People in flats with narrow halls have nowhere to put the household's shoes. They need a shoe cabinet that stands against the hall wall, hides the shoes, leaves room to walk past and gives a shelf for keys and post. Nothing may stick out of its front when it is shut. It has to stay shut, and stay open, without being held.

The shoes go in damp and dirty, so air must reach them, and the floor below is mopped. The buyer carries the kit home, builds it with a screwdriver and a hammer, and may drill into the wall. Many halls have a skirting board. Children and adults will lean on whatever is open.

We expect to sell 20,000 a year. The maker is a flat-pack furniture factory with lines for lacquering, veneer pressing, routing, boring, sawing and edge banding. Its suppliers offer wire and sheet metal work, castings, extrusions, mouldings, glass, textiles and furniture fittings.

| Need | Target or limit |
|---|---|
| Capacity | 12 pairs of adult shoes, up to 300 mm long |
| Depth from the wall, shut | 280 mm at most, with a skirting board of up to 20 mm behind it |
| Width | 600 mm at most |
| Height | 1,350 mm at most |
| Reach beyond its front when open | 250 mm at most |
| Mass | 25 kg at most |
| Load | 1 kg a pair; 8 kg on the top |
| Push down on the outer edge of an open part | 150 N, without damage or tipping |
| Hand force to open or shut, loaded | 30 N at most |
| Life | 30,000 openings |

---

## Fitting a 300 mm shoe into 260 mm

The skirting board takes 20 mm of the 280 mm, so the cabinet can be 260 mm deep at most. A 300 mm shoe can't lie in it from front to back. It has to stand toe down and lean, and the user must be able to tip it out.

Four shoes side by side, at about 108 mm each, need 432 mm. That is two pairs to a row, so twelve pairs need six rows.

| Choice | Option | Result |
|---|---|---|
| Storage | Shelves behind doors | A 300 mm shoe doesn't fit 260 mm |
| | Six flaps, one row each | At 1,350 mm each gets about 210 mm of height; a shoe 100 mm thick, leaned to fit the depth, stands 300 mm high |
| | **Three flaps, two rows each** | Fits in 1,250 mm |
| Flap axis | Hinge on the lower edge | Opened 71°, the flap reaches 315 mm; within 250 mm it stops near 48°, with the rear heels deeper inside |
| | **Axis 79 mm up and 26 mm behind the flap** | Reaches 223 mm at 71° |
| Back | Full panel | Shuts the rear rows off from the air |
| | **Three rails** | Open to the air |

Using the full 600 mm of width would leave 522 mm between the brackets' ribs, still only four shoes. I stop at 548 mm: the brackets' screw tabs narrow the front rows, and at 510 mm these would have 394 mm, 38 mm too little. The depth is 250 mm.

The height adds up from the floor: plinth top at 75 mm, three flaps of 345 mm with a 33 mm gap below each, a 25 mm gap above the top one, and a 16 mm top. The gaps take the fingers, so there are no handles.

A flap's lower edge dips as it swings. A gap of 11 mm over the plinth would close to under 4 mm, and one of 21 mm between flaps to 14 mm, and could pinch a finger. The 33 mm gaps never close under 25 mm.

## A flap that shuts under its own weight

Each flap front carries a rack: two side brackets joined by a divider, a rear board and a toe board. This stiff cradle turns on two bushes fixed to the cabinet's sides.

The empty cradle's centre of mass lies about 16 mm behind the axis and 47 mm above it. Its weight therefore holds it shut up to about atan(16/47) = 19°, and then carries it open. No spring or catch is needed. With the axis 20 mm further back, the empty flap would fall open.

The hard case is a full front row with the rear row empty. At 5° open I estimate 0.18 Nm of closing moment against 0.09 Nm of friction. That is thin, and it must be tested.

## One peg for both ends of the travel

A 10 mm peg stands on each side, 185 mm plumb above the axis. The bracket's rim, at 176 mm radius, passes 4 mm under it. A nose at the rim's front end meets the peg when the flap is shut, and a horn at its rear end meets it at 71°.

**Leaning.** I design for 200 N on the open flap's edge, a third more than the brief asks. The moment is 200 N × 0.265 m = 53 Nm, plus about 3 Nm from flap and shoes. Over 0.185 m that gives 300 N, or 150 N a peg; a push at one corner can put most of it on one side.

**Dropping.** A flap let fall with only its front row filled is worse. I estimate 520 N a side, and this sizes the parts:

- **Peg.** 520 N × 12 mm on a 10 mm peg with a 4 mm bore gives 65 MPa at its root, so it is glass-filled nylon, which stands about 100 MPa when damp.
- **Bush.** Two 8 mm lugs, 11 mm deep in the side, bear 520/(2 × 8 × 11) = 3 MPa. A 42 mm foot and a central screw take the tilt.
- **Bracket.** The horn's striking face is 10 mm high with an R8 root. I estimate 34 MPa there, close to what ABS stands, so it is the first thing to test. A soft sleeve on each peg must cut that knock, with nose and horn set back by its thickness, or the shut flap stands out of the front. That thickness, within the 4 mm over the rim, has to be worked out.

The hub has 0.3 mm of play on the bush's diameter and 0.5 mm of end play a side. The flap starts 2.5 mm clear of each side, so it keeps at least 2 mm.

## Keeping it on the wall

With all flaps open, the empty cabinet's 230 N acts about 50 mm behind the front ends of its feet: 11.5 Nm. The flap's edge is 237 mm in front of them, so 48 N of hand there would tip it. It has to be tied to the wall.

A slotted steel angle on each side, 804 mm up, does this. At 150 N the two together hold (35.6 − 11.5)/0.804 = 30 N. The slot lets the cabinet stand up to 25 mm off the wall, and its screw grips by friction. If it slips, the slot's end catches the cabinet within 25 mm, about 2° of lean.

## Pieces and how they are made

| Piece | Material | Process and what it asks |
|---|---|---|
| Sides, top, plinth, back rails, flap fronts | 16 mm melamine-faced MDF | Sawn, edge banded, bored. Plain rectangles, stock drills, blind holes that leave at least 2.5 mm, and four countersunk through holes in the top |
| Divider, rear board, toe board | 12 mm grey-faced MDF | Sawn, banded on both long edges, piloted in the ends. All 480 mm long, so the brackets stay parallel |
| Brackets, left and right | ABS | Injection moulded. Walls of 2 to 4 mm, draft of 0.5 to 1°, side cores for the screw tabs |
| Pivot bush | Acetal | Injection moulded. Cored foot, straight pull |
| Stop | PA6-GF30 | Injection moulded. Hollow peg and spigot |
| Glide | PP | Injection moulded. Cored back |

At 20,000 cabinets a year each bracket tool makes 60,000 parts, and the stop and bush tools 120,000 each, which repays moulds. Plinth and back rails are one and the same board.

**Bought:** 15 mm cams with bolts (8), 8 × 30 dowels (12), wall angles, 1 mm PVC edge band, cover caps, plugs, washers and screws. The cams sit in the rails' rear faces, out of sight. The top is screwed down from above under caps.

## Building it around trapped flaps

1. With the sides flat, fit glides, stops, bushes, angles, cam bolts and dowels.
2. Screw the brackets to each front, slide in the three boards and screw them.
3. Stand the rails and the three cradles on the left side.
4. Lower the right side on, which traps the cradles, and lock the cams.
5. Dowel and screw on the top, and cap the screws.
6. Stand the cabinet at the wall, open the upper two flaps, and drive the wall screws over the middle one.

## Check against the brief

| Target | Verdict |
|---|---|
| 12 pairs up to 300 mm | **Missed in part.** Six rows of four shoes, but a rear-row shoe over about 255 mm leans on the wall. The front rows have 480 − 2 × 24 = 432 mm between the brackets' screw tabs. That leaves nothing over four 108 mm shoes, so large pairs must be tried in it. To ask the buyer: may the rear rows be for shoes up to 255 mm? |
| Depth 280 mm | Met: 270 mm with a 20 mm skirting board |
| Width, height | Met: 548 and 1,250 mm |
| Reach 250 mm | Met: 223 mm |
| Mass 25 kg | Not yet shown: the sum gives 23.5 kg, only 6% under the limit, and hangs on the MDF's density. This must be agreed with the board's supplier, and the cabinet weighed |
| 1 kg a pair | To be tested, with the drop |
| 8 kg on top | Met: 80 N at mid-span gives 1.0 MPa, and MDF stands about 20 MPa |
| 150 N push | Tipping met with the wall fixing; strength to be tested |
| Hand force 30 N | Met by sum: 4 kg all 120 mm behind the axis, plus the flap, needs 5.3 Nm/0.266 m = 20 N to open; shutting takes about 3 Nm/0.266 m = 11 N |
| 30,000 openings | To be tested: acetal on ABS |
| Stays shut and open | Met empty, by sum; loaded, to be tested, above all with only the front row filled |
| Flush front, air | Met: no handles; open back and finger gaps |
| Screwdriver and hammer | Met, plus a drill for the wall |
| 20,000 a year | The processes suit it, but output is not yet proved: cycle times on the lines and moulds must be worked out |

The full 260 mm of depth would add only 10/sin 35° = 17 mm of shoe length in the rear row, so large shoes would still miss.

Of these weak spots I accept only the last. The others stay open, and the hard stops need the sleeve:

- The front pocket narrows to about 55 mm between flap and divider, so thick trainers wedge above the toe board. The divider must move back, and the rear row's room be worked out again.
- The stops are hard. A dropped flap bangs, and a slammed one can bounce open.
- The carcass's back edges are raw board. The lower edges of sides, plinth and rails are banded, as the glides hold the lowest of them only 5 mm off a wet floor. The sides' back edges reach as low, so they must be banded too.
- A cradle comes out only with the top and one side off.

## Hard knocks

The need to soften a dropped flap's knock is still missed: the model that follows has no sleeves on its pegs. They must be worked out, fitted and tested before release.

design.py (build123d, millimetres) builds the pieces and their assembly, and ends with product, the parts list, where each made piece names the folder of its shop programs. Its other words: bodies: what moves as one, the first standing still; joins: how the copies of a body hold; joints: a tree, each at 0 in the pose drawn; holds_by: the pair that keeps a setting, or hand, or load; stops: copies that meet at the end of a range; order: each copy with the way it comes from, and how far; show: about six seconds of the product at work; stands: false if it is held, hung or bolted down; mounted: what a wall, door or bench holds; carries: the load of its use; yearly: how many are made in a year; spec: the ratings, loads, sizes and flows of such a product.

FILE: design.py
"""Flat-pack shoe cabinet with three tilt-out flaps."""
from collections import namedtuple
from math import asin, copysign, cos, degrees, radians, sin, sqrt, tan

from build123d import *


WIDTH, DEPTH, HEIGHT, T = 548, 250, 1250, 16
INSIDE = WIDTH - 2 * T
BAND_T, EASE = 1, 0.6  # edge band and its trimmed arrises; the sizes of boards include their bands
GLIDE_L, GLIDE_W, GLIDE_H = 56, 13, 5
GLIDE_Y = (42, DEPTH + BAND_T - 42)  # even about the band on a side's lower end, so that one band suits both sides
GLIDE_SCREWS, GLIDE_SEAT = (-12, 12), 3.5
SIDE_TOP = HEIGHT - T
RAIL_H, SETBACK = 70, 2  # plinth and rails stand back from the sides' edges
PLINTH_TOP = GLIDE_H + RAIL_H
BACK_Y = DEPTH - SETBACK - T
PLINTH_AT = (SETBACK, PLINTH_TOP)  # front face, upper edge
BACK_RAILS_AT = [(BACK_Y, z) for z in (PLINTH_TOP, 467, 954)]  # each is clear of the heels of the rear rows
RAILS_AT = [PLINTH_AT, *BACK_RAILS_AT]
HANDS = (-1, 1)  # left, right

# Knock-down joints of the 32 mm system: 15 mm cams, 34 mm bolts, 8 x 30 dowels
GRID = 32
CAM_D, CAM_DEPTH, CAM_SET = 15, 12.5, 34
BOLT_PILOT, BOLT_WAY, BOLT_THREAD, BOLT_GRIP = 5, 8, 6, 11
HEAD_D, HEAD_SHORT, NECK_D = 6.5, 1.5, 3.4  # the bolt's ball head stops short of the cam's axis
DOWEL_D, DOWEL_L, DOWEL_GRIP = 8, 30, 11
FACE_DEPTH, EDGE_DEPTH = 12, DOWEL_L - DOWEL_GRIP  # a dowel bottoms in the edge and has 1 to spare in the face
RAIL_CAM = (RAIL_H - GRID) / 2
RAIL_DOWEL = RAIL_CAM + GRID

# The top is dowelled and screwed down onto the sides, its screw heads under cover caps
TOP_SCREWS = (70, DEPTH - 70)
TOP_DOWELS = (TOP_SCREWS[0] - GRID, TOP_SCREWS[1] + GRID)
TOP_SCREW_D, TOP_SCREW_L, TOP_CLEAR, TOP_PILOT = 4, 40, 4.5, 3

# Too shallow to stand safely alone, it is tied to the wall by a steel angle on each side, reached over the open middle flap.
# The slot in the long leg lets the cabinet stand in front of a skirting board
ANGLE_Z, ANGLE_L, ANGLE_H, ANGLE_W, ANGLE_T, WASHER_T = 804, 60, 40, 20, 2, 0.8
ANGLE_SCREW, SKIRTING, WALL_SCREW_AT, WALL_PLAY = 25, 25, 27, 4
WALL_SCREW_D, WALL_SCREW_L, PLUG_D, PLUG_L = 4.8, 50, 8, 40

# Flaps. An empty cradle balances 19 degrees open; to either side its weight takes it to the stop
FRONT_W, FRONT_H, FINGER_GAP = INSIDE - 5, 345, 33  # the gap below each flap never closes under 25 as the flap swings
# The pivot lies so close behind the flap that a shut cradle's weight is behind it with only the front row filled
PIVOT_Y, PIVOT_UP, SWING = 42, 79, 71
PIVOT_Z = [PLINTH_TOP + FINGER_GAP + PIVOT_UP + i * (FRONT_H + FINGER_GAP) for i in range(3)]
FLAPS = {"bottom flap": 0, "middle flap": 0, "top flap": SWING}
FRONT_TOP = FRONT_H - PIVOT_UP

# Rack boards, seen along the pivot: x points to the back and y up while the flap is shut
RACK_L, RACK_T = 480, 12
Slat = namedtuple("Slat", "width edge lean screw")  # free edge; degrees from upright; screw from that edge
DIVIDER = Slat(140, (76, 123), 17, 29)
REAR = Slat(155, (164, 38), 35, 75)
TOE = Slat(90, (64, -102), 110, 45)
SLATS = (DIVIDER, REAR, TOE)

# Stop: one peg, plumb over the pivot, meets the bracket's nose when shut and its horn when open
PEG_R, PEG_D, PEG_L, PEG_BORE = 185, 10, 24, 4
STOP_L, STOP_W, STOP_T, STOP_SCREW = 45, 14, 6, 18
STOP_FLOOR, STOP_RIM, STOP_CHANNEL = 3.5, 2.5, 27
# A pressed spigot takes the knock of a dropped flap, and the screw in a second, rearward arm its tilt
SPIGOT_D, SPIGOT_L, SPIGOT_BORE, TIGHT = 12, 12, 6, 0.3

# Bracket, in the same view; z = 0 is the web's inner face
WEB, LIP, RIB, RIB_H, SLAT_PLAY, DRAFT, ROOT_R = 3, 2, 2, 5, 0.6, 1, 0.6
FOOT, HEEL = T - PIVOT_Y, -111  # the edge on the flap, and the blunt lowest corner
RIM_R, TIP_R, RIM_W, FOOT_W = 176, 195, 21, 18
REAR_MARGIN, TOE_MARGIN, WINDOW_MARGIN = 14, 9, 19  # from a board's middle to the outline, and to a window
SPOKE_W, WINDOW_R, SPOKE_R, CORNER_R = 44, 5, 15, 3
CROSS_SPOKE_W, CROSS_SPOKE_Y, CROSS_SPOKE_LEAN = 54, 4, -13
NOSE = -PEG_D / 2
HORN_ANGLE = 90 - degrees(asin(PEG_D / 2 / PEG_R)) - SWING
HORN_ROOT_R, HORN_H, HORN_FLAT, HORN_REACH = 8, 10, 24, 60  # the lip rises round the horn to a wide striking face
EYE_R, EYE_ANGLE, EYE_D = 165, 25, 6
TABS, TAB_W, TAB_H, TAB_T, TAB_CHEEK, TAB_HOLE = (-36, 136, 158), 16, 24, 4, 17, 9
HUB_D, HUB_L = 22, 8

# Pivot bush: fixed to the side before the cradles go on. Two pressed lugs take the shear and keep it from turning;
# a wide foot, held down by a Euro screw, takes the tilt and the end thrust
BUSH_D, BUSH_PLAY, BUSH_CUP, BUSH_FLOOR, BUSH_LEAD, END_PLAY, FINE_DRAFT = 16, 0.3, 11, 3, 2, 0.5, 0.5
FLANGE_D, FLANGE_WALL, FLANGE_RIB = 42, 2.5, 2
LUGS, LUG_BORE = (-GRID / 2, GRID / 2), 4
BUSH_L = (INSIDE - RACK_L) / 2 + BUSH_LEAD
FLANGE_H = (INSIDE - RACK_L) / 2 - HUB_L - END_PLAY

# Screws
SCREW_D, SCREW_CLEAR, FACE_SCREW_L, EDGE_SCREW_L = 3.5, 3.8, 16, 20
PILOT, PILOT_DEPTH, EDGE_PILOT_DEPTH = 2.5, 13.5, 18
EURO_D, EURO_HEAD_D = 6.3, 9.5  # it takes the 5 mm hole of the 32 mm system

# Panels lie flat: length along x, bored face up. The long edge at y = 0 is banded, and any others that are named
Panel = namedtuple("Panel", "start end width thickness holes band_far band_ends band_start", defaults=[False, False, False])
Holes = namedtuple("Holes", "name d depth along points countersink", defaults=[0])
UP, DOWN = (0, 0, 1), (0, 0, -1)


def side_panel(hand):
    """The right side lies at +y of its banded edge, the left one at -y."""
    def face(name, d, depth, places):
        return Holes(name, d, depth, DOWN, [(z, hand * y, T) for y, z in places])

    def end(name, d, depth, z, places):
        return Holes(name, d, depth, (-1 if z == SIDE_TOP else 1, 0, 0), [(z, hand * y, T / 2) for y in places])

    return Panel(GLIDE_H, SIDE_TOP, hand * DEPTH, T, [
        face("dowel and lug holes", DOWEL_D, FACE_DEPTH,
             [(y + T / 2, z - RAIL_DOWEL) for y, z in RAILS_AT] + [(PIVOT_Y, z + lug) for z in PIVOT_Z for lug in LUGS]),
        face("bolt and pivot screw holes", BOLT_PILOT, PILOT_DEPTH,
             [(y + T / 2, z - RAIL_CAM) for y, z in RAILS_AT] + [(PIVOT_Y, z) for z in PIVOT_Z]),
        face("stop spigot holes", SPIGOT_D, SPIGOT_L + 0.5, [(PIVOT_Y, z + PEG_R) for z in PIVOT_Z]),
        face("stop and angle pilots", PILOT, PILOT_DEPTH, [(DEPTH - ANGLE_SCREW, ANGLE_Z)]
             + [(PIVOT_Y + back, z + PEG_R + up) for z in PIVOT_Z for back, up in ((0, STOP_SCREW), (STOP_SCREW, 0))]),
        end("screw pilots", TOP_PILOT, TOP_SCREW_L - T + 1, SIDE_TOP, TOP_SCREWS),
        end("dowel holes", DOWEL_D, EDGE_DEPTH, SIDE_TOP, TOP_DOWELS),
        end("glide pilots", PILOT, EDGE_PILOT_DEPTH, GLIDE_H, [y + s for y in GLIDE_Y for s in GLIDE_SCREWS])],
        band_start=True)


def rack_panel(slat):
    return Panel(-RACK_L / 2, RACK_L / 2, slat.width, RACK_T, [
        Holes("screw pilot", PILOT, EDGE_PILOT_DEPTH, (-h, 0, 0), [(h * RACK_L / 2, slat.screw, RACK_T / 2)]) for h in HANDS],
        band_far=True)


TOP = Panel(-WIDTH / 2, WIDTH / 2, DEPTH, T, [
    Holes("dowel holes", DOWEL_D, FACE_DEPTH, DOWN, [(h * (WIDTH - T) / 2, y, T) for h in HANDS for y in TOP_DOWELS]),
    Holes("screw holes", TOP_CLEAR, T, UP, [(h * (WIDTH - T) / 2, y, 0) for h in HANDS for y in TOP_SCREWS], 2 * TOP_SCREW_D)],
    band_ends=True)
RAIL = Panel(-INSIDE / 2, INSIDE / 2, RAIL_H, T, [
    Holes("cam bores", CAM_D, CAM_DEPTH, DOWN, [(h * (INSIDE / 2 - CAM_SET), RAIL_CAM, T) for h in HANDS]),
    *[Holes("bolt way", BOLT_WAY, CAM_SET - CAM_D / 4, (-h, 0, 0), [(h * INSIDE / 2, RAIL_CAM, T / 2)]) for h in HANDS],
    *[Holes("dowel hole", DOWEL_D, EDGE_DEPTH, (-h, 0, 0), [(h * INSIDE / 2, RAIL_DOWEL, T / 2)]) for h in HANDS]],
    band_far=True)
FRONT = Panel(-FRONT_W / 2, FRONT_W / 2, FRONT_H, T, [
    Holes("bracket pilots", PILOT, PILOT_DEPTH, DOWN, [(h * (RACK_L / 2 - TAB_HOLE), FRONT_TOP - y, T) for h in HANDS for y in TABS])],
    band_far=True, band_ends=True)


def sawn(panel):
    """A panel less its edge bands: from and to along x, and along y."""
    ends = BAND_T * panel.band_ends
    near, far = copysign(BAND_T, panel.width), panel.width - BAND_T * panel.band_far
    return panel.start + max(ends, BAND_T * panel.band_start), panel.end - ends, min(near, far), max(near, far)


def bored(panel):
    """A sawn board with its holes bored."""
    x0, x1, y0, y1 = sawn(panel)
    with BuildPart() as board:
        with BuildSketch():
            with Locations((x0, y0)):
                Rectangle(x1 - x0, y1 - y0, align=Align.MIN)
        extrude(amount=panel.thickness)
        for holes in panel.holes:
            with Locations(*[Plane(point, z_dir=-Vector(holes.along)) for point in holes.points]):
                if holes.countersink:
                    CounterSinkHole(holes.d / 2, holes.countersink / 2, holes.depth, 90)
                else:
                    Hole(holes.d / 2, holes.depth)
    return board.part


def make_left_side():
    return bored(side_panel(-1))


def make_right_side():
    return bored(side_panel(1))


def make_top():
    return bored(TOP)


def make_rail():
    """The plinth, and the three back rails."""
    return bored(RAIL)


def make_flap_front():
    return bored(FRONT)


def make_divider():
    return bored(rack_panel(DIVIDER))


def make_rear_board():
    return bored(rack_panel(REAR))


def make_toe_board():
    return bored(rack_panel(TOE))


def make_edge_band(length, width, screws=()):
    """It runs along x, with its show face at y = 0. Where screws pass, a stepped drill opens it."""
    with BuildPart() as band:
        with BuildSketch(Plane.YZ) as section:
            Rectangle(BAND_T, width, align=Align.MIN)
            chamfer(section.vertices().group_by(Axis.X)[0], EASE)
        extrude(amount=length / 2, both=True)
        if screws:
            with Locations(*[Plane((x, 0, width / 2), z_dir=(0, -1, 0)) for x in screws]):
                Hole(SCREW_CLEAR / 2, BAND_T)
    return band.part


def seat(slat):
    """The middle of a rack board's free edge; the board runs from there along -y."""
    return Location(slat.edge, -slat.lean)


def polar(r, angle):
    return Vector(r * cos(radians(angle)), r * sin(radians(angle)))


def tapered(d, length, draft=FINE_DRAFT):
    """What a draft leaves of a diameter."""
    return d - 2 * length * tan(radians(draft))


def drafted(walls, root, angle):
    """Upright walls, drafted so that they thin along the z of the plane root."""
    return [wall.draft(wall.faces().filter_by(Plane.XY, reverse=True), root, angle) for wall in walls.solids()]


def make_right_bracket():
    far = 3 * TIP_R
    left_of, right_of, above = (Align.MAX, Align.CENTER), (Align.MIN, Align.CENTER), (Align.CENTER, Align.MIN)
    slot, horn, outer_face = RACK_T + SLAT_PLAY, polar(TIP_R, HORN_ANGLE), Plane.XY.offset(WEB)
    with BuildPart() as bracket:
        # Fan with its horn and nose, recessed on the outside so that a lip stiffens the edge
        with BuildSketch() as outline:
            Circle(TIP_R)
            Polygon((0, 0), polar(far, HORN_ANGLE), (NOSE, far), (NOSE, 0), align=None, mode=Mode.SUBTRACT)
            Circle(RIM_R)
            with Locations(Pos(FOOT, 0), Location((0, HEEL), 90)):
                Rectangle(far, far, align=left_of, mode=Mode.SUBTRACT)
            with Locations(seat(REAR) * Pos(REAR_MARGIN, 0), seat(TOE) * Pos(TOE_MARGIN, 0)):
                Rectangle(far, far, align=right_of, mode=Mode.SUBTRACT)
            root, *corners = outline.vertices().sort_by_distance(polar(RIM_R, HORN_ANGLE))
            fillet(corners, CORNER_R)
            fillet(outline.vertices().sort_by_distance(root)[0], HORN_ROOT_R)
        add(drafted(extrude(amount=HORN_H, mode=Mode.PRIVATE), Plane.XY, DRAFT))
        with BuildSketch(outer_face):
            offset(outline.sketch, -RIB)
        add(drafted(extrude(amount=HORN_H, mode=Mode.PRIVATE), outer_face, -DRAFT), mode=Mode.SUBTRACT)
        with BuildSketch(Plane(horn, x_dir=(1, 0, 0), z_dir=(0, -1, 0))):
            Polygon((HORN_FLAT, HORN_H), (HORN_REACH, WEB + LIP), (far, WEB + LIP), (far, HORN_H), align=None)
        revolve(axis=Axis(horn, UP), mode=Mode.SUBTRACT)
        fillet(bracket.faces().filter_by(Plane.XY).sort_by(Axis.Z)[1].edges(), ROOT_R)

        # Hub
        with BuildSketch(outer_face):
            Circle(HUB_D / 2)
        extrude(amount=HUB_L - WEB, taper=DRAFT)
        fillet(bracket.edges(Select.LAST).sort_by(Axis.Z)[0], WEB / 2)
        with Locations((0, 0, HUB_L / 2)):
            Cone(tapered(BUSH_D + BUSH_PLAY, HUB_L) / 2, (BUSH_D + BUSH_PLAY) / 2, HUB_L, mode=Mode.SUBTRACT)
        mouth = bracket.faces().filter_by(Plane.XY).sort_by_distance((0, 0, HUB_L))[0].inner_wires()[0]
        chamfer(mouth.edges(), ROOT_R)  # leads the bush in, and clears its root radius

        # A rib across the horn backs the face that strikes the peg
        with BuildSketch(outer_face):
            with Locations(Location(polar(PEG_R, HORN_ANGLE), HORN_ANGLE)):
                Rectangle(WEB, 2 * HORN_REACH)
            offset(outline.sketch, -RIB / 2, mode=Mode.INTERSECT)
        add(drafted(extrude(amount=HORN_H - WEB, mode=Mode.PRIVATE), outer_face, DRAFT))

        # Inner face: a flange along the rim, and a channel for each board; the rear board's runs on up the horn
        with BuildSketch():
            Circle(RIM_R)
            Circle(RIM_R - RIB, mode=Mode.SUBTRACT)
            with Locations(seat(REAR)):
                Rectangle(far, 2 * far, align=right_of, mode=Mode.SUBTRACT)
            for slat, lead in zip(SLATS, (far, far, 0)):
                with Locations(seat(slat) * Pos(0, -slat.width - RIB)):
                    Rectangle(slot + 2 * RIB, slat.width + RIB + lead, align=above)
                with Locations(seat(slat) * Pos(0, -slat.width)):
                    Rectangle(slot, far, align=above, mode=Mode.SUBTRACT)
            add(outline.sketch, mode=Mode.INTERSECT)
        add(drafted(extrude(amount=-RIB_H, mode=Mode.PRIVATE), Plane.YX, DRAFT))

        # Screw tabs with sloping cheeks; their backs lie flat on the flap
        with BuildSketch():
            with Locations(*[(FOOT - 1, y) for y in TABS]):
                Rectangle(TAB_CHEEK + 1, TAB_W, align=right_of)
            with Locations(*[(FOOT + TAB_T, y) for y in TABS]):
                Rectangle(TAB_CHEEK, TAB_W - 2 * WEB, align=right_of, mode=Mode.SUBTRACT)
        add(drafted(extrude(amount=-TAB_H, mode=Mode.PRIVATE), Plane.YX, FINE_DRAFT))
        with BuildSketch(Plane.XZ):
            Polygon((FOOT + TAB_T + 1, -TAB_H), (FOOT + TAB_CHEEK, -TAB_H), (FOOT + TAB_CHEEK, -RIB_H - 1), align=None)
        extrude(amount=far, both=True, mode=Mode.SUBTRACT)
        split(bisect_by=Plane.YZ.offset(FOOT))
        with Locations(*[Plane((FOOT, y, -TAB_HOLE), z_dir=(-1, 0, 0)) for y in TABS]):
            Hole(SCREW_CLEAR / 2, TAB_T)

        # Windows between the spokes, an eye by the horn, and a screw hole in each channel
        with BuildSketch() as windows:
            Circle(RIM_R - RIM_W)
            with Locations((FOOT + FOOT_W, 0)):
                Rectangle(far, far, align=left_of, mode=Mode.SUBTRACT)
            with Locations(seat(REAR) * Pos(-WINDOW_MARGIN, 0), seat(TOE) * Pos(-WINDOW_MARGIN, 0)):
                Rectangle(far, far, align=right_of, mode=Mode.SUBTRACT)
            with Locations(seat(DIVIDER) * Pos(-WINDOW_MARGIN, 0)):
                Rectangle(SPOKE_W, far, align=right_of, mode=Mode.SUBTRACT)
            with Locations((0, CROSS_SPOKE_Y)):
                Rectangle(far, CROSS_SPOKE_W, rotation=CROSS_SPOKE_LEAN, mode=Mode.SUBTRACT)
            blend, *corners = windows.vertices().sort_by_distance((seat(DIVIDER) * Pos(SPOKE_W - WINDOW_MARGIN, 0)).position)
            fillet(corners, WINDOW_R)
            fillet(windows.vertices().sort_by_distance(blend)[0], SPOKE_R)
            with Locations(polar(EYE_R, EYE_ANGLE)):
                Circle(EYE_D / 2)
        add(drafted(extrude(amount=WEB, mode=Mode.PRIVATE), Plane.XY, -DRAFT), mode=Mode.SUBTRACT)
        with Locations(*[seat(slat) * Pos(0, -slat.screw, WEB) for slat in SLATS]):
            CounterSinkHole(SCREW_CLEAR / 2, SCREW_D, WEB, 90)
    return bracket.part


def make_left_bracket():
    return mirror(make_right_bracket(), Plane.XY)


def spigot(hole, length):
    """It hangs from z = 0. Its lead-in starts it, and in spite of its fine draft it is tight in the board from root to tip."""
    d, lead = hole + TIGHT, 0.8
    with BuildPart() as pin:
        with BuildSketch(Plane.XZ):
            Polygon((0, 0), (0, -length), (d / 2 - lead, -length), (tapered(d, length) / 2, lead - length), (d / 2, 0), align=None)
        revolve(axis=Axis.Z)
    return pin.part


def make_pivot_bush():
    """A cup on a ribbed foot; foot and floor are clamped to the side at z = 0, and the lugs stand in it."""
    lugs = [(x, 0) for x in LUGS]
    with BuildPart() as bush:
        with BuildSketch(Plane.XZ) as section:
            Polygon((0, 0), (FLANGE_D / 2, 0), (tapered(FLANGE_D, FLANGE_H, DRAFT) / 2, FLANGE_H), (BUSH_D / 2, FLANGE_H),
                    (tapered(BUSH_D, BUSH_L - FLANGE_H) / 2, BUSH_L - BUSH_LEAD), (BUSH_D / 2 - 1, BUSH_L), (BUSH_CUP / 2, BUSH_L),
                    (tapered(BUSH_CUP, BUSH_L - BUSH_FLOOR) / 2, BUSH_FLOOR), (0, BUSH_FLOOR), align=None)
            fillet([v for v in section.vertices() if v.X > 1 and 1 < v.Y < BUSH_L], ROOT_R)
        revolve(axis=Axis.Z)
        with BuildSketch() as pockets:
            Circle(FLANGE_D / 2 - FLANGE_WALL)
            Circle(BUSH_D / 2, mode=Mode.SUBTRACT)
            with Locations(*lugs):
                Circle(DOWEL_D / 2 + 0.5, mode=Mode.SUBTRACT)
            with PolarLocations(0, 3, angular_range=180):
                Rectangle(FLANGE_D, FLANGE_RIB, mode=Mode.SUBTRACT)
            fillet(pockets.vertices(), 1)
        add(drafted(extrude(amount=FLANGE_H - FLANGE_WALL, mode=Mode.PRIVATE), Plane.XY, DRAFT), mode=Mode.SUBTRACT)
        with Locations(*lugs):
            add(spigot(DOWEL_D, DOWEL_GRIP))
        with BuildSketch(Plane.XY.offset(-DOWEL_GRIP)):
            with Locations(*lugs):
                Circle(LUG_BORE / 2)
        extrude(amount=DOWEL_GRIP + FLANGE_H - FLANGE_WALL, taper=FINE_DRAFT, mode=Mode.SUBTRACT)
        with Locations((0, 0, BUSH_FLOOR)):
            Hole(EURO_D / 2 + 0.1, BUSH_FLOOR)
    return bush.part


def make_stop():
    """Two equal channelled arms, along x and y, so that it suits either side; a hollow peg and spigot stand at their corner."""
    arms, along = (Rot(Z=0), Rot(Z=90)), (Align.MIN, Align.CENTER)
    with BuildPart() as stop:
        with BuildSketch() as plan:
            with Locations(*[arm * Pos(-STOP_W / 2, 0) for arm in arms]):
                Rectangle(STOP_L, STOP_W, align=along)
            fillet(plan.vertices(), 4)
        extrude(amount=STOP_T, taper=DRAFT)
        with BuildSketch(Plane.XY.offset(STOP_T)):
            Circle(PEG_D / 2 + 0.05)  # drafted: full size where the bracket meets it
        extrude(amount=PEG_L - STOP_T, taper=FINE_DRAFT)
        fillet(stop.edges(Select.LAST).filter_by(GeomType.CIRCLE), 1.5)
        with BuildSketch(Plane.XY.offset(STOP_FLOOR)):
            with Locations(*[arm * Pos(STOP_L - STOP_W / 2 - STOP_RIM - STOP_CHANNEL, 0) for arm in arms]):
                RectangleRounded(STOP_CHANNEL, STOP_W - 2 * STOP_RIM, 2, align=along)
        add(drafted(extrude(amount=STOP_T, mode=Mode.PRIVATE), Plane.XY.offset(STOP_FLOOR), -DRAFT), mode=Mode.SUBTRACT)
        fillet(stop.edges().filter_by_position(Axis.Z, STOP_FLOOR - 0.1, STOP_FLOOR + 0.1).filter_by(Plane.XY), ROOT_R)
        add(spigot(SPIGOT_D, SPIGOT_L))
        with BuildSketch(Plane.XY.offset(-SPIGOT_L)):
            Circle(SPIGOT_BORE / 2)
        extrude(amount=SPIGOT_L + STOP_T - WEB, taper=FINE_DRAFT, mode=Mode.SUBTRACT)
        with Locations((0, 0, PEG_L)):
            depth = PEG_L - STOP_T
            Cone(tapered(PEG_BORE, depth) / 2, PEG_BORE / 2, depth, align=(Align.CENTER, Align.CENTER, Align.MAX), mode=Mode.SUBTRACT)
        with Locations(*[arm * Pos(STOP_SCREW, 0, STOP_FLOOR) for arm in arms]):
            CounterSinkHole(SCREW_CLEAR / 2, SCREW_D, STOP_FLOOR, 90)
    return stop.part

def make_glide():
    """Its cored back lies on the side at z = 0; the screw heads are sunk in its sole."""
    with BuildPart() as glide:
        with BuildSketch():
            RectangleRounded(GLIDE_L, GLIDE_W, 2)
        extrude(amount=GLIDE_H, taper=2 * DRAFT)
        fillet(glide.faces().sort_by(Axis.Z)[-1].edges(), 0.8)
        with BuildSketch():
            RectangleRounded(GLIDE_L - 5, GLIDE_W - 5, 1)
            with Locations(*[(x, 0) for x in GLIDE_SCREWS]):
                Rectangle(3 * SCREW_D, GLIDE_W, mode=Mode.SUBTRACT)
        extrude(amount=GLIDE_H / 2, taper=DRAFT, mode=Mode.SUBTRACT)
        fillet(glide.edges().filter_by_position(Axis.Z, GLIDE_H / 2 - 0.1, GLIDE_H / 2 + 0.1).filter_by(Plane.XY), ROOT_R)
        with Locations(*[(x, 0, GLIDE_SEAT) for x in GLIDE_SCREWS]):
            CounterSinkHole(SCREW_CLEAR / 2, SCREW_D, GLIDE_H, 90)
    return glide.part

def make_cam():
    """Drawn locked, with the bolt coming from -x: half a turn has drawn its head 2 mm along the eccentric wall."""
    slit, hollow = NECK_D + 0.2, 5.2
    throw = hollow - HEAD_SHORT - sqrt(HEAD_D**2 - slit**2) / 2
    with BuildPart() as cam:
        with BuildSketch():
            Circle(CAM_D / 2 - 0.05)
        extrude(amount=-CAM_DEPTH)
        with Locations((throw, 0, -CAM_DEPTH)):
            Hole(hollow, CAM_DEPTH - T / 2 + HEAD_D / 2 + 0.3)
        with Locations((0, -HEAD_D / 2, -T / 2)):
            Box(CAM_D, CAM_D, slit, align=(Align.CENTER, Align.MIN, Align.CENTER), mode=Mode.SUBTRACT)
        with Locations((0, 0, -T / 2)):
            Box(CAM_D, slit, T, align=(Align.MIN, Align.CENTER, Align.MAX), mode=Mode.SUBTRACT)
        Box(9, 1.4, 5, mode=Mode.SUBTRACT)
        Box(1.4, 6, 5, mode=Mode.SUBTRACT)
    return cam.part


def make_cam_bolt():
    """Its shoulder bears at x = 0."""
    with BuildPart() as bolt:
        for d, length in ((BOLT_THREAD, -BOLT_GRIP), (BOLT_WAY - 0.5, CAM_SET - CAM_D / 2 - 1), (NECK_D, CAM_SET - HEAD_SHORT)):
            with BuildSketch(Plane.YZ):
                Circle(d / 2)
            extrude(amount=length)
        with Locations((CAM_SET - HEAD_SHORT, 0, 0)):
            Sphere(HEAD_D / 2, rotation=(0, 90, 0))
    return bolt.part


def make_cover_cap():
    with BuildPart() as cover:
        with BuildSketch():
            Circle(13 / 2)
        extrude(amount=0.3)
    return cover.part


def make_wall_angle():
    """Its long leg lies on the side at z = 0, its short one on the wall at x = 0."""
    with BuildPart() as angle:
        with BuildSketch(Plane.XZ) as section:
            Polygon((0, 0), (ANGLE_L, 0), (ANGLE_L, ANGLE_T), (ANGLE_T, ANGLE_T), (ANGLE_T, ANGLE_H), (0, ANGLE_H), align=None)
            fillet(section.vertices().sort_by_distance((ANGLE_T, ANGLE_T))[0], ANGLE_T)
            fillet(section.vertices().sort_by_distance((0, 0))[0], 2 * ANGLE_T)
        extrude(amount=ANGLE_W / 2, both=True)
        with BuildSketch():
            with Locations((ANGLE_SCREW + SKIRTING / 2, 0)):
                SlotCenterToCenter(SKIRTING, SCREW_D + 0.5)
        with BuildSketch(Plane.YZ):
            with Locations((0, WALL_SCREW_AT)):
                SlotCenterToCenter(2 * WALL_PLAY, WALL_SCREW_D + 0.5, rotation=90)
        extrude(amount=ANGLE_T, mode=Mode.SUBTRACT)
    return angle.part


def make_sleeve(outside, bore, length):
    """A washer or a wall plug."""
    with BuildPart() as sleeve:
        with BuildSketch():
            Circle(outside / 2)
            Circle(bore / 2, mode=Mode.SUBTRACT)
        extrude(amount=-length)
    return sleeve.part


def make_dowel():
    with BuildPart() as dowel:
        with BuildSketch(Plane.YZ.offset(-DOWEL_GRIP)):
            Circle(DOWEL_D / 2)
        extrude(amount=DOWEL_L)
        chamfer(dowel.edges().filter_by(GeomType.CIRCLE), 1)
    return dowel.part


def make_wood_screw(d, length):
    with BuildPart() as screw:
        with BuildSketch(Plane.XZ):
            Polygon((0, 0), (0, -length), (0.15, -length), (d / 2, 1.2 * d - length), (d / 2, -d / 2), (d, 0), align=None)
        revolve(axis=Axis.Z)
        Box(d, d / 5, d / 1.5, mode=Mode.SUBTRACT)
        Box(d / 5, d, d / 1.5, mode=Mode.SUBTRACT)
    return screw.part


def make_pan_screw(d, length):
    with BuildPart() as screw:
        with BuildSketch(Plane.XZ):
            Polygon((0, 0.83 * d), (0, -length), (0.1 * d, -length), (d / 2, 0.8 * d - length), (d / 2, 0), (0.95 * d, 0),
                    (0.95 * d, 0.48 * d), (0.64 * d, 0.83 * d), align=None)
        revolve(axis=Axis.Z)
    return screw.part


def make_euro_screw():
    """Blunt, with its thread right to the tip."""
    head_h = 3
    with BuildPart() as screw:
        with BuildSketch(Plane.XZ):
            Polygon((0, head_h), (0, -FACE_SCREW_L), (BOLT_PILOT / 2, -FACE_SCREW_L), (EURO_D / 2, 1 - FACE_SCREW_L), (EURO_D / 2, 0),
                    (EURO_HEAD_D / 2, 0), (EURO_HEAD_D / 2, head_h - 1), (EURO_HEAD_D / 2 - 1, head_h), align=None)
        revolve(axis=Axis.Z)
        with Locations((0, 0, head_h)):
            Box(5, 1, 5, mode=Mode.SUBTRACT)
            Box(1, 5, 5, mode=Mode.SUBTRACT)
    return screw.part


def place(origin, x, z):
    return Plane(origin, x_dir=x, z_dir=z).location


def on_side(hand, y, z):
    """A point on a side's inner face: x up, z into the cabinet."""
    return place((hand * INSIDE / 2, y, z), (0, 0, 1), (-hand, 0, 0))


def upright(y, top):
    """A cross panel with its banded edge up and its bored face to the back."""
    return place((0, y, top), (1, 0, 0), (0, 1, 0))


def rail_joints(drop):
    return [place((h * INSIDE / 2, y + T / 2, z - drop), (-h, 0, 0), (0, 1, 0)) for h in HANDS for y, z in RAILS_AT]


def over_sides(places, z):
    return [Pos(h * (WIDTH - T) / 2, y, z) for h in HANDS for y in places]


def long_edges(panel):
    """Where the bands lie on a panel's long edges."""
    middle = (panel.start + panel.end) / 2
    return [Location((middle, 0), 0 if panel.width > 0 else 180)] + [Location((middle, panel.width), 180)] * panel.band_far


def short_edges(panel):
    """Where the bands lie on its ends, between those of the long edges."""
    middle = sum(sawn(panel)[2:]) / 2
    return [Location((panel.start, middle), -90), Location((panel.end, middle), 90)]


CAMS = [joint * Pos(CAM_SET, 0, T / 2) for joint in rail_joints(RAIL_CAM)]
CRADLES = [Location((0, PIVOT_Y, z), (angle, 0, 0)) for z, angle in zip(PIVOT_Z, FLAPS.values())]
RACKS = [cradle * Plane.YZ.location for cradle in CRADLES]
IN_CHANNEL = place((-RACK_T / 2, 0, 0), (0, 0, 1), (1, 0, 0))

# Each board's place, and for each kind of edge band the board and the place of every copy
SIDES = {f"{name} side-1": on_side(h, 0, 0) * Pos(0, 0, -T) for name, h in zip(("Left", "Right"), HANDS)}
TOP_AT = Location((0, 0, HEIGHT), (0, 180, 0))
RAILS = {f"Back rail-{i}" if i else "Plinth-1": upright(*at) for i, at in enumerate(RAILS_AT)}
FRONTS = {f"Flap front-{i}": at * upright(-PIVOT_Y, FRONT_TOP) for i, at in enumerate(CRADLES, 1)}
RACK_BOARDS = {"Toe board": TOE, "Rear board": REAR, "Divider": DIVIDER}
BANDS = {
    "Top end band": [("Top-1", TOP_AT * edge) for edge in short_edges(TOP)],
    "Top band": [("Top-1", TOP_AT * edge) for edge in long_edges(TOP)],
    "Side end band": [(side, at * short_edges(side_panel(h))[0]) for (side, at), h in zip(SIDES.items(), HANDS)],  # the lower end
    "Side band": [(side, at * edge) for (side, at), h in zip(SIDES.items(), HANDS) for edge in long_edges(side_panel(h))],
    "Rail band": [(rail, at * edge) for rail, at in RAILS.items() for edge in long_edges(RAIL)],
    "Flap end band": [(front, at * edge) for front, at in FRONTS.items() for edge in short_edges(FRONT)],
    "Flap band": [(front, at * edge) for front, at in FRONTS.items() for edge in long_edges(FRONT)],
    "Rack band": [(f"{name}-{i}", at * seat(slat) * IN_CHANNEL * edge) for i, at in enumerate(RACKS, 1)
                  for name, slat in RACK_BOARDS.items() for edge in long_edges(rack_panel(slat))],
}
BAND_SIZES = {"Top end band": (DEPTH - BAND_T, T), "Top band": (WIDTH, T), "Side end band": (DEPTH - BAND_T, T),
              "Side band": (SIDE_TOP - GLIDE_H, T), "Rail band": (INSIDE, T),
              "Flap end band": (FRONT_H - 2 * BAND_T, T), "Flap band": (FRONT_W, T), "Rack band": (RACK_L, RACK_T)}

if __name__ == "__main__":
    rail, front, left_bracket, right_bracket = make_rail(), make_flap_front(), make_left_bracket(), make_right_bracket()
    divider, rear_board, toe_board = make_divider(), make_rear_board(), make_toe_board()
    band = {name: make_edge_band(*size) for name, size in BAND_SIZES.items()}
    glide_screws_at = [y + s - (DEPTH + BAND_T) / 2 for y in GLIDE_Y for s in GLIDE_SCREWS]
    band["Side end band"] = make_edge_band(*BAND_SIZES["Side end band"], glide_screws_at)
    bush, stop, glide = make_pivot_bush(), make_stop(), make_glide()
    cam, bolt, cover, dowel = make_cam(), make_cam_bolt(), make_cover_cap(), make_dowel()
    pan_screw, wall_screw = make_pan_screw(SCREW_D, FACE_SCREW_L), make_pan_screw(WALL_SCREW_D, WALL_SCREW_L)
    wall_angle, washer, plug = make_wall_angle(), make_sleeve(9, 4.3, -WASHER_T), make_sleeve(PLUG_D, 3.6, PLUG_L)
    edge_screw, top_screw = make_wood_screw(SCREW_D, EDGE_SCREW_L), make_wood_screw(TOP_SCREW_D, TOP_SCREW_L)
    stop_screw, pivot_screw = make_wood_screw(SCREW_D, FACE_SCREW_L), make_euro_screw()

    stops = [on_side(h, PIVOT_Y, z + PEG_R) * Rot(Z=turn) for h, turn in zip(HANDS, (-90, 0)) for z in PIVOT_Z]
    pivots = [on_side(h, PIVOT_Y, z) for h in HANDS for z in PIVOT_Z]
    glides = [at * place((0, 0, 0), (0, 1, 0), DOWN) for at in over_sides(GLIDE_Y, GLIDE_H)]
    tabs = [place((FOOT + TAB_T, y, h * (RACK_L / 2 - TAB_HOLE)), (0, 1, 0), (1, 0, 0)) for h in HANDS for y in TABS]
    angles = [place((h * INSIDE / 2, DEPTH, ANGLE_Z), (0, -1, 0), (-h, 0, 0)) for h in HANDS]
    fixings = [at * place((0, 0, WALL_SCREW_AT), UP, (1, 0, 0)) for at in angles]
    board_ends = [seat(s) * place((0, -s.screw, h * (RACK_L / 2 + WEB)), (1, 0, 0), (0, 0, h)) for h in HANDS for s in SLATS]

    assembly = Compound(children=[
        SIDES["Left side-1"] * make_left_side(),  # Left side-1
        SIDES["Right side-1"] * make_right_side(),  # Right side-1
        TOP_AT * make_top(),  # Top-1
        RAILS["Plinth-1"] * rail,  # Plinth-1
        *[upright(*at) * rail for at in BACK_RAILS_AT],  # Back rail
        *[at * wall_angle for at in angles],  # Wall angle
        *[at * Pos(ANGLE_SCREW, 0, ANGLE_T) * washer for at in angles],  # Washer
        *[at * Pos(ANGLE_SCREW, 0, ANGLE_T + WASHER_T) * pan_screw for at in angles],  # Angle screw
        *[at * Pos(0, 0, ANGLE_T) * wall_screw for at in fixings],  # Wall screw
        *[at * plug for at in fixings],  # Wall plug
        *[at * bolt for at in rail_joints(RAIL_CAM)],  # Cam bolt
        *[at * cam for at in CAMS],  # Cam
        *[at * dowel for at in rail_joints(RAIL_DOWEL)],  # Dowel
        *[at * Rot(Y=90) * dowel for at in over_sides(TOP_DOWELS, SIDE_TOP)],  # Dowel
        *[at * top_screw for at in over_sides(TOP_SCREWS, HEIGHT)],  # Top screw
        *[at * cover for at in over_sides(TOP_SCREWS, HEIGHT)],  # Cover cap
        *[at * glide for at in glides],  # Glide
        *[at * Pos(x, 0, GLIDE_SEAT) * edge_screw for at in glides for x in GLIDE_SCREWS],  # Glide screw
        *[at * stop for at in stops],  # Stop
        *[at * Rot(Z=arm) * Pos(STOP_SCREW, 0, STOP_FLOOR) * stop_screw for at in stops for arm in (0, 90)],  # Stop screw
        *[at * bush for at in pivots],  # Pivot bush
        *[at * Pos(0, 0, BUSH_FLOOR) * pivot_screw for at in pivots],  # Pivot screw
        *[at * front for at in FRONTS.values()],  # Flap front
        *[at * Pos(0, 0, -RACK_L / 2) * left_bracket for at in RACKS],  # Left bracket
        *[at * Pos(0, 0, RACK_L / 2) * right_bracket for at in RACKS],  # Right bracket
        *[at * seat(DIVIDER) * IN_CHANNEL * divider for at in RACKS],  # Divider
        *[at * seat(REAR) * IN_CHANNEL * rear_board for at in RACKS],  # Rear board
        *[at * seat(TOE) * IN_CHANNEL * toe_board for at in RACKS],  # Toe board
        *[at * tab * pan_screw for at in RACKS for tab in tabs],  # Tab screw
        *[at * end * edge_screw for at in RACKS for end in board_ends],  # Rack screw
        *[at * band["Top end band"] for _, at in BANDS["Top end band"]],  # Top end band
        *[at * band["Top band"] for _, at in BANDS["Top band"]],  # Top band
        *[at * band["Side end band"] for _, at in BANDS["Side end band"]],  # Side end band
        *[at * band["Side band"] for _, at in BANDS["Side band"]],  # Side band
        *[at * band["Rail band"] for _, at in BANDS["Rail band"]],  # Rail band
        *[at * band["Flap end band"] for _, at in BANDS["Flap end band"]],  # Flap end band
        *[at * band["Flap band"] for _, at in BANDS["Flap band"]],  # Flap band
        *[at * band["Rack band"] for _, at in BANDS["Rack band"]],  # Rack band
    ])

GLUED = [(f"{name}-{n}", board, at) for name, copies in BANDS.items() for n, (board, at) in enumerate(copies, 1)]


def lot(name, i, count=1):
    """The i-th lot of so many copies of a piece."""
    return [f"{name}-{i * count + n + 1}" for n in range(count)]


def put(copies, source, travel):
    return {"put": copies, "from": list(source), "travel": travel}


def way(at, direction):
    """A direction of a place, in the cabinet's axes."""
    return list((at * Pos(direction)).position - at.position)


def banded(board):
    """A board as it leaves the edge bander: the ends are done first."""
    return {"group": board, "steps": [{"put": [board]}, *[put([band], way(at, (0, -1, 0)), 10) for band, on, at in GLUED if on == board]]}


def side_group(i, name):
    inward = (-HANDS[i], 0, 0)
    return {"group": name, "steps": [
        *banded(f"{name}-1")["steps"],
        put(lot("Glide", i, 2), DOWN, 10), put(lot("Glide screw", i, 4), DOWN, 30),
        put(lot("Stop", i, 3) + lot("Pivot bush", i, 3) + lot("Wall angle", i), inward, 20), put(lot("Washer", i), inward, 20),
        put(lot("Stop screw", i, 6) + lot("Pivot screw", i, 3) + lot("Angle screw", i), inward, 40),
        put(lot("Cam bolt", i, 4) + lot("Dowel", i, 4), inward, 20)]}


def lock_cam(i):
    axis = way(CAMS[i], UP)
    return {**put(lot("Cam", i), axis, 20), "turn": {"at": list(CAMS[i].position), "axis": axis, "angle": 180}}


def cradle_group(i, name):
    back = way(RACKS[i], (1, 0, 0))
    steps = [*banded(f"Flap front-{i + 1}")["steps"],
             put(lot("Left bracket", i) + lot("Right bracket", i), back, 20), put(lot("Tab screw", i, 6), back, 25)]
    for board, slat in RACK_BOARDS.items():
        steps += [banded(f"{board}-{i + 1}"), put([f"@{board}-{i + 1}"], way(RACKS[i] * seat(slat), (0, 1, 0)), 200)]
    return {"group": name, "steps": steps + [put(lot("Rack screw", 2 * i + n, 3), (h, 0, 0), 25) for n, h in enumerate(HANDS)]}


def copies_in(group):
    return [copy for step in group["steps"] for copy in step.get("put") or copies_in(step) if not copy.startswith("@")]


def made(folder, material, finish):
    return {"folder": folder, "material": material, "finish": finish}


OAK, GREY_BOARD = "oak", "#8e8d9b plastic"  # both are melamine papers that the board comes faced with
GREY_PLASTIC = "#aeb1c4 plastic"

product = {
    "name": "Shoe cabinet with three tilt-out flaps",
    "yearly": 20000,
    "pieces": {
        "Left side": made("left_side", "MDF", OAK),
        "Right side": made("right_side", "MDF", OAK),
        "Top": made("top", "MDF", OAK),
        "Plinth": made("rail", "MDF", OAK),
        "Back rail": made("rail", "MDF", OAK),
        "Flap front": made("flap_front", "MDF", OAK),
        "Divider": made("divider", "MDF", GREY_BOARD),
        "Rear board": made("rear_board", "MDF", GREY_BOARD),
        "Toe board": made("toe_board", "MDF", GREY_BOARD),
        "Left bracket": made("left_bracket", "ABS", GREY_PLASTIC),
        "Right bracket": made("right_bracket", "ABS", GREY_PLASTIC),
        "Pivot bush": made("pivot_bush", "acetal (POM)", "white plastic"),
        "Stop": made("stop", "PA6-GF30", "#dfe1ee plastic"),
        "Glide": made("glide", "PP", "#4a3226 plastic"),
        **{name: {"bought": f"PVC edge band {BAND_T} mm from the roll, trimmed to {length} x {width}", "material": "PVC",
                  "finish": GREY_BOARD if name == "Rack band" else OAK} for name, (length, width) in BAND_SIZES.items()},
        "Cam": {"bought": "cam lock 15 mm for 16 mm board", "material": "zinc", "finish": "zinc steel"},
        "Cam bolt": {"bought": "cam bolt 34 mm for a 5 mm hole", "material": "cold-heading steel C10C", "finish": "zinc steel",
                     "threads": [{"male": True, "d": BOLT_THREAD, "pitch": -2, "from": [0, 0, 0], "to": [-BOLT_GRIP, 0, 0]}]},
        "Cover cap": {"bought": "self-adhesive cover cap 13 mm, oak decor", "material": "PVC", "finish": OAK},
        "Dowel": {"bought": "fluted beech dowel 8 x 30", "material": "beech", "finish": "beech"},
        "Wall angle": {"bought": "slotted steel angle bracket 60 x 40 x 20 x 2", "material": "galvanised steel DX51D", "finish": "zinc steel"},
        "Washer": {"bought": "ISO7089 M4"},
        "Wall plug": {"bought": "nylon wall plug 8 x 40", "material": "PA6", "finish": "grey plastic"},
        "Glide screw": {"bought": "WOOD 3.5x20"},
        "Rack screw": {"bought": "WOOD 3.5x20"},
        "Top screw": {"bought": "WOOD 4x40"},
        "Stop screw": {"bought": "WOOD 3.5x16"},
        "Pivot screw": {"bought": "Euro screw 6.3 x 16, pan head, for a 5 mm hole", "material": "cold-heading steel C10C", "finish": "zinc steel",
                        "threads": [{"male": True, "d": EURO_D, "pitch": -1.8, "from": [0, 0, 0], "to": [0, 0, -FACE_SCREW_L]}]},
        "Tab screw": {"bought": "TAPPING 3.5x16"},
        "Angle screw": {"bought": "TAPPING 3.5x16"},
        "Wall screw": {"bought": "TAPPING 4.8x50"},
    },
    "bodies": {"carcass": ["Left side-1"], **{name: copies_in(cradle_group(i, name)) for i, name in enumerate(FLAPS)}},
    "joins": [*[[band, board, "glue"] for band, board, _ in GLUED], *[[copy, "Top-1", "glue"] for copy in lot("Cover cap", 0, 4)],
              *[[copy, side, "press"] for i, side in enumerate(SIDES) for copy in lot("Stop", i, 3) + lot("Pivot bush", i, 3)]],
    # A hand moves each flap, and its own weight keeps it on the pegs at either end
    "joints": [{"name": name, "type": "hinge", "on": "carcass", "moves": name, "at": [0, PIVOT_Y, z], "axis": [1, 0, 0],
                "range": [-angle, SWING - angle], "holds_by": "hand"} for (name, angle), z in zip(FLAPS.items(), PIVOT_Z)],
    "stops": [{"joint": name, "at": end - angle, "between": [f"{side} bracket-{i + 1}", f"Stop-{3 * n + i + 1}"]}
              for i, (name, angle) in enumerate(FLAPS.items()) for end in (0, SWING) for n, side in enumerate(("Left", "Right"))],
    "order": [
        # The left side lies flat. Rails and cradles are stood on its bolts and bushes, and the right side traps them
        side_group(0, "Left side"), {"put": ["@Left side"]},
        *[banded(rail) for rail in RAILS], *[cradle_group(i, name) for i, name in enumerate(FLAPS)], side_group(1, "Right side"),
        *[put([f"@{name}"], (1, 0, 0), 50) for name in (*RAILS, *FLAPS, "Right side")],
        *[lock_cam(i) for i in range(len(CAMS))],
        put(lot("Dowel", 2, 4), UP, 30), banded("Top-1"), put(["@Top-1"], UP, 30),
        put(lot("Top screw", 0, 4), UP, 50), put(lot("Cover cap", 0, 4), UP, 10),
        # The plugs are in the wall first, and the finished cabinet is moved up to them
        put(lot("Wall plug", 0, 2), (0, 1, 0), 10),
        {"put": lot("Wall screw", 0, 2), "path": [[0, -120, 0], [0, 0, 40], [0, -400, 0]]},
    ],
    "show": [{"move": {"top flap": -SWING}, "seconds": 1.2},
             {"move": {"middle flap": SWING}, "seconds": 1.2},
             {"move": {"middle flap": 0, "bottom flap": SWING}, "seconds": 1.4},
             {"move": {"bottom flap": 0}, "seconds": 1.1},
             {"move": {"top flap": 0}, "seconds": 1.2}],
    "carries": [{"on": ["Top-1"], "newtons": 100},
                *[{"on": lot("Flap front", i) + lot("Divider", i) + lot("Toe board", i), "newtons": 50} for i in range(3)]],
    # Its weight stands on the glides; the wall only keeps it from tipping
    "stands": False, "mounted": lot("Wall screw", 0, 2) + lot("Wall plug", 0, 2),
    "spec": {"size": [WIDTH, None, HEIGHT], "grams": 23500, "loads": [{"joint": "top flap", "newtons": 200}]},
}
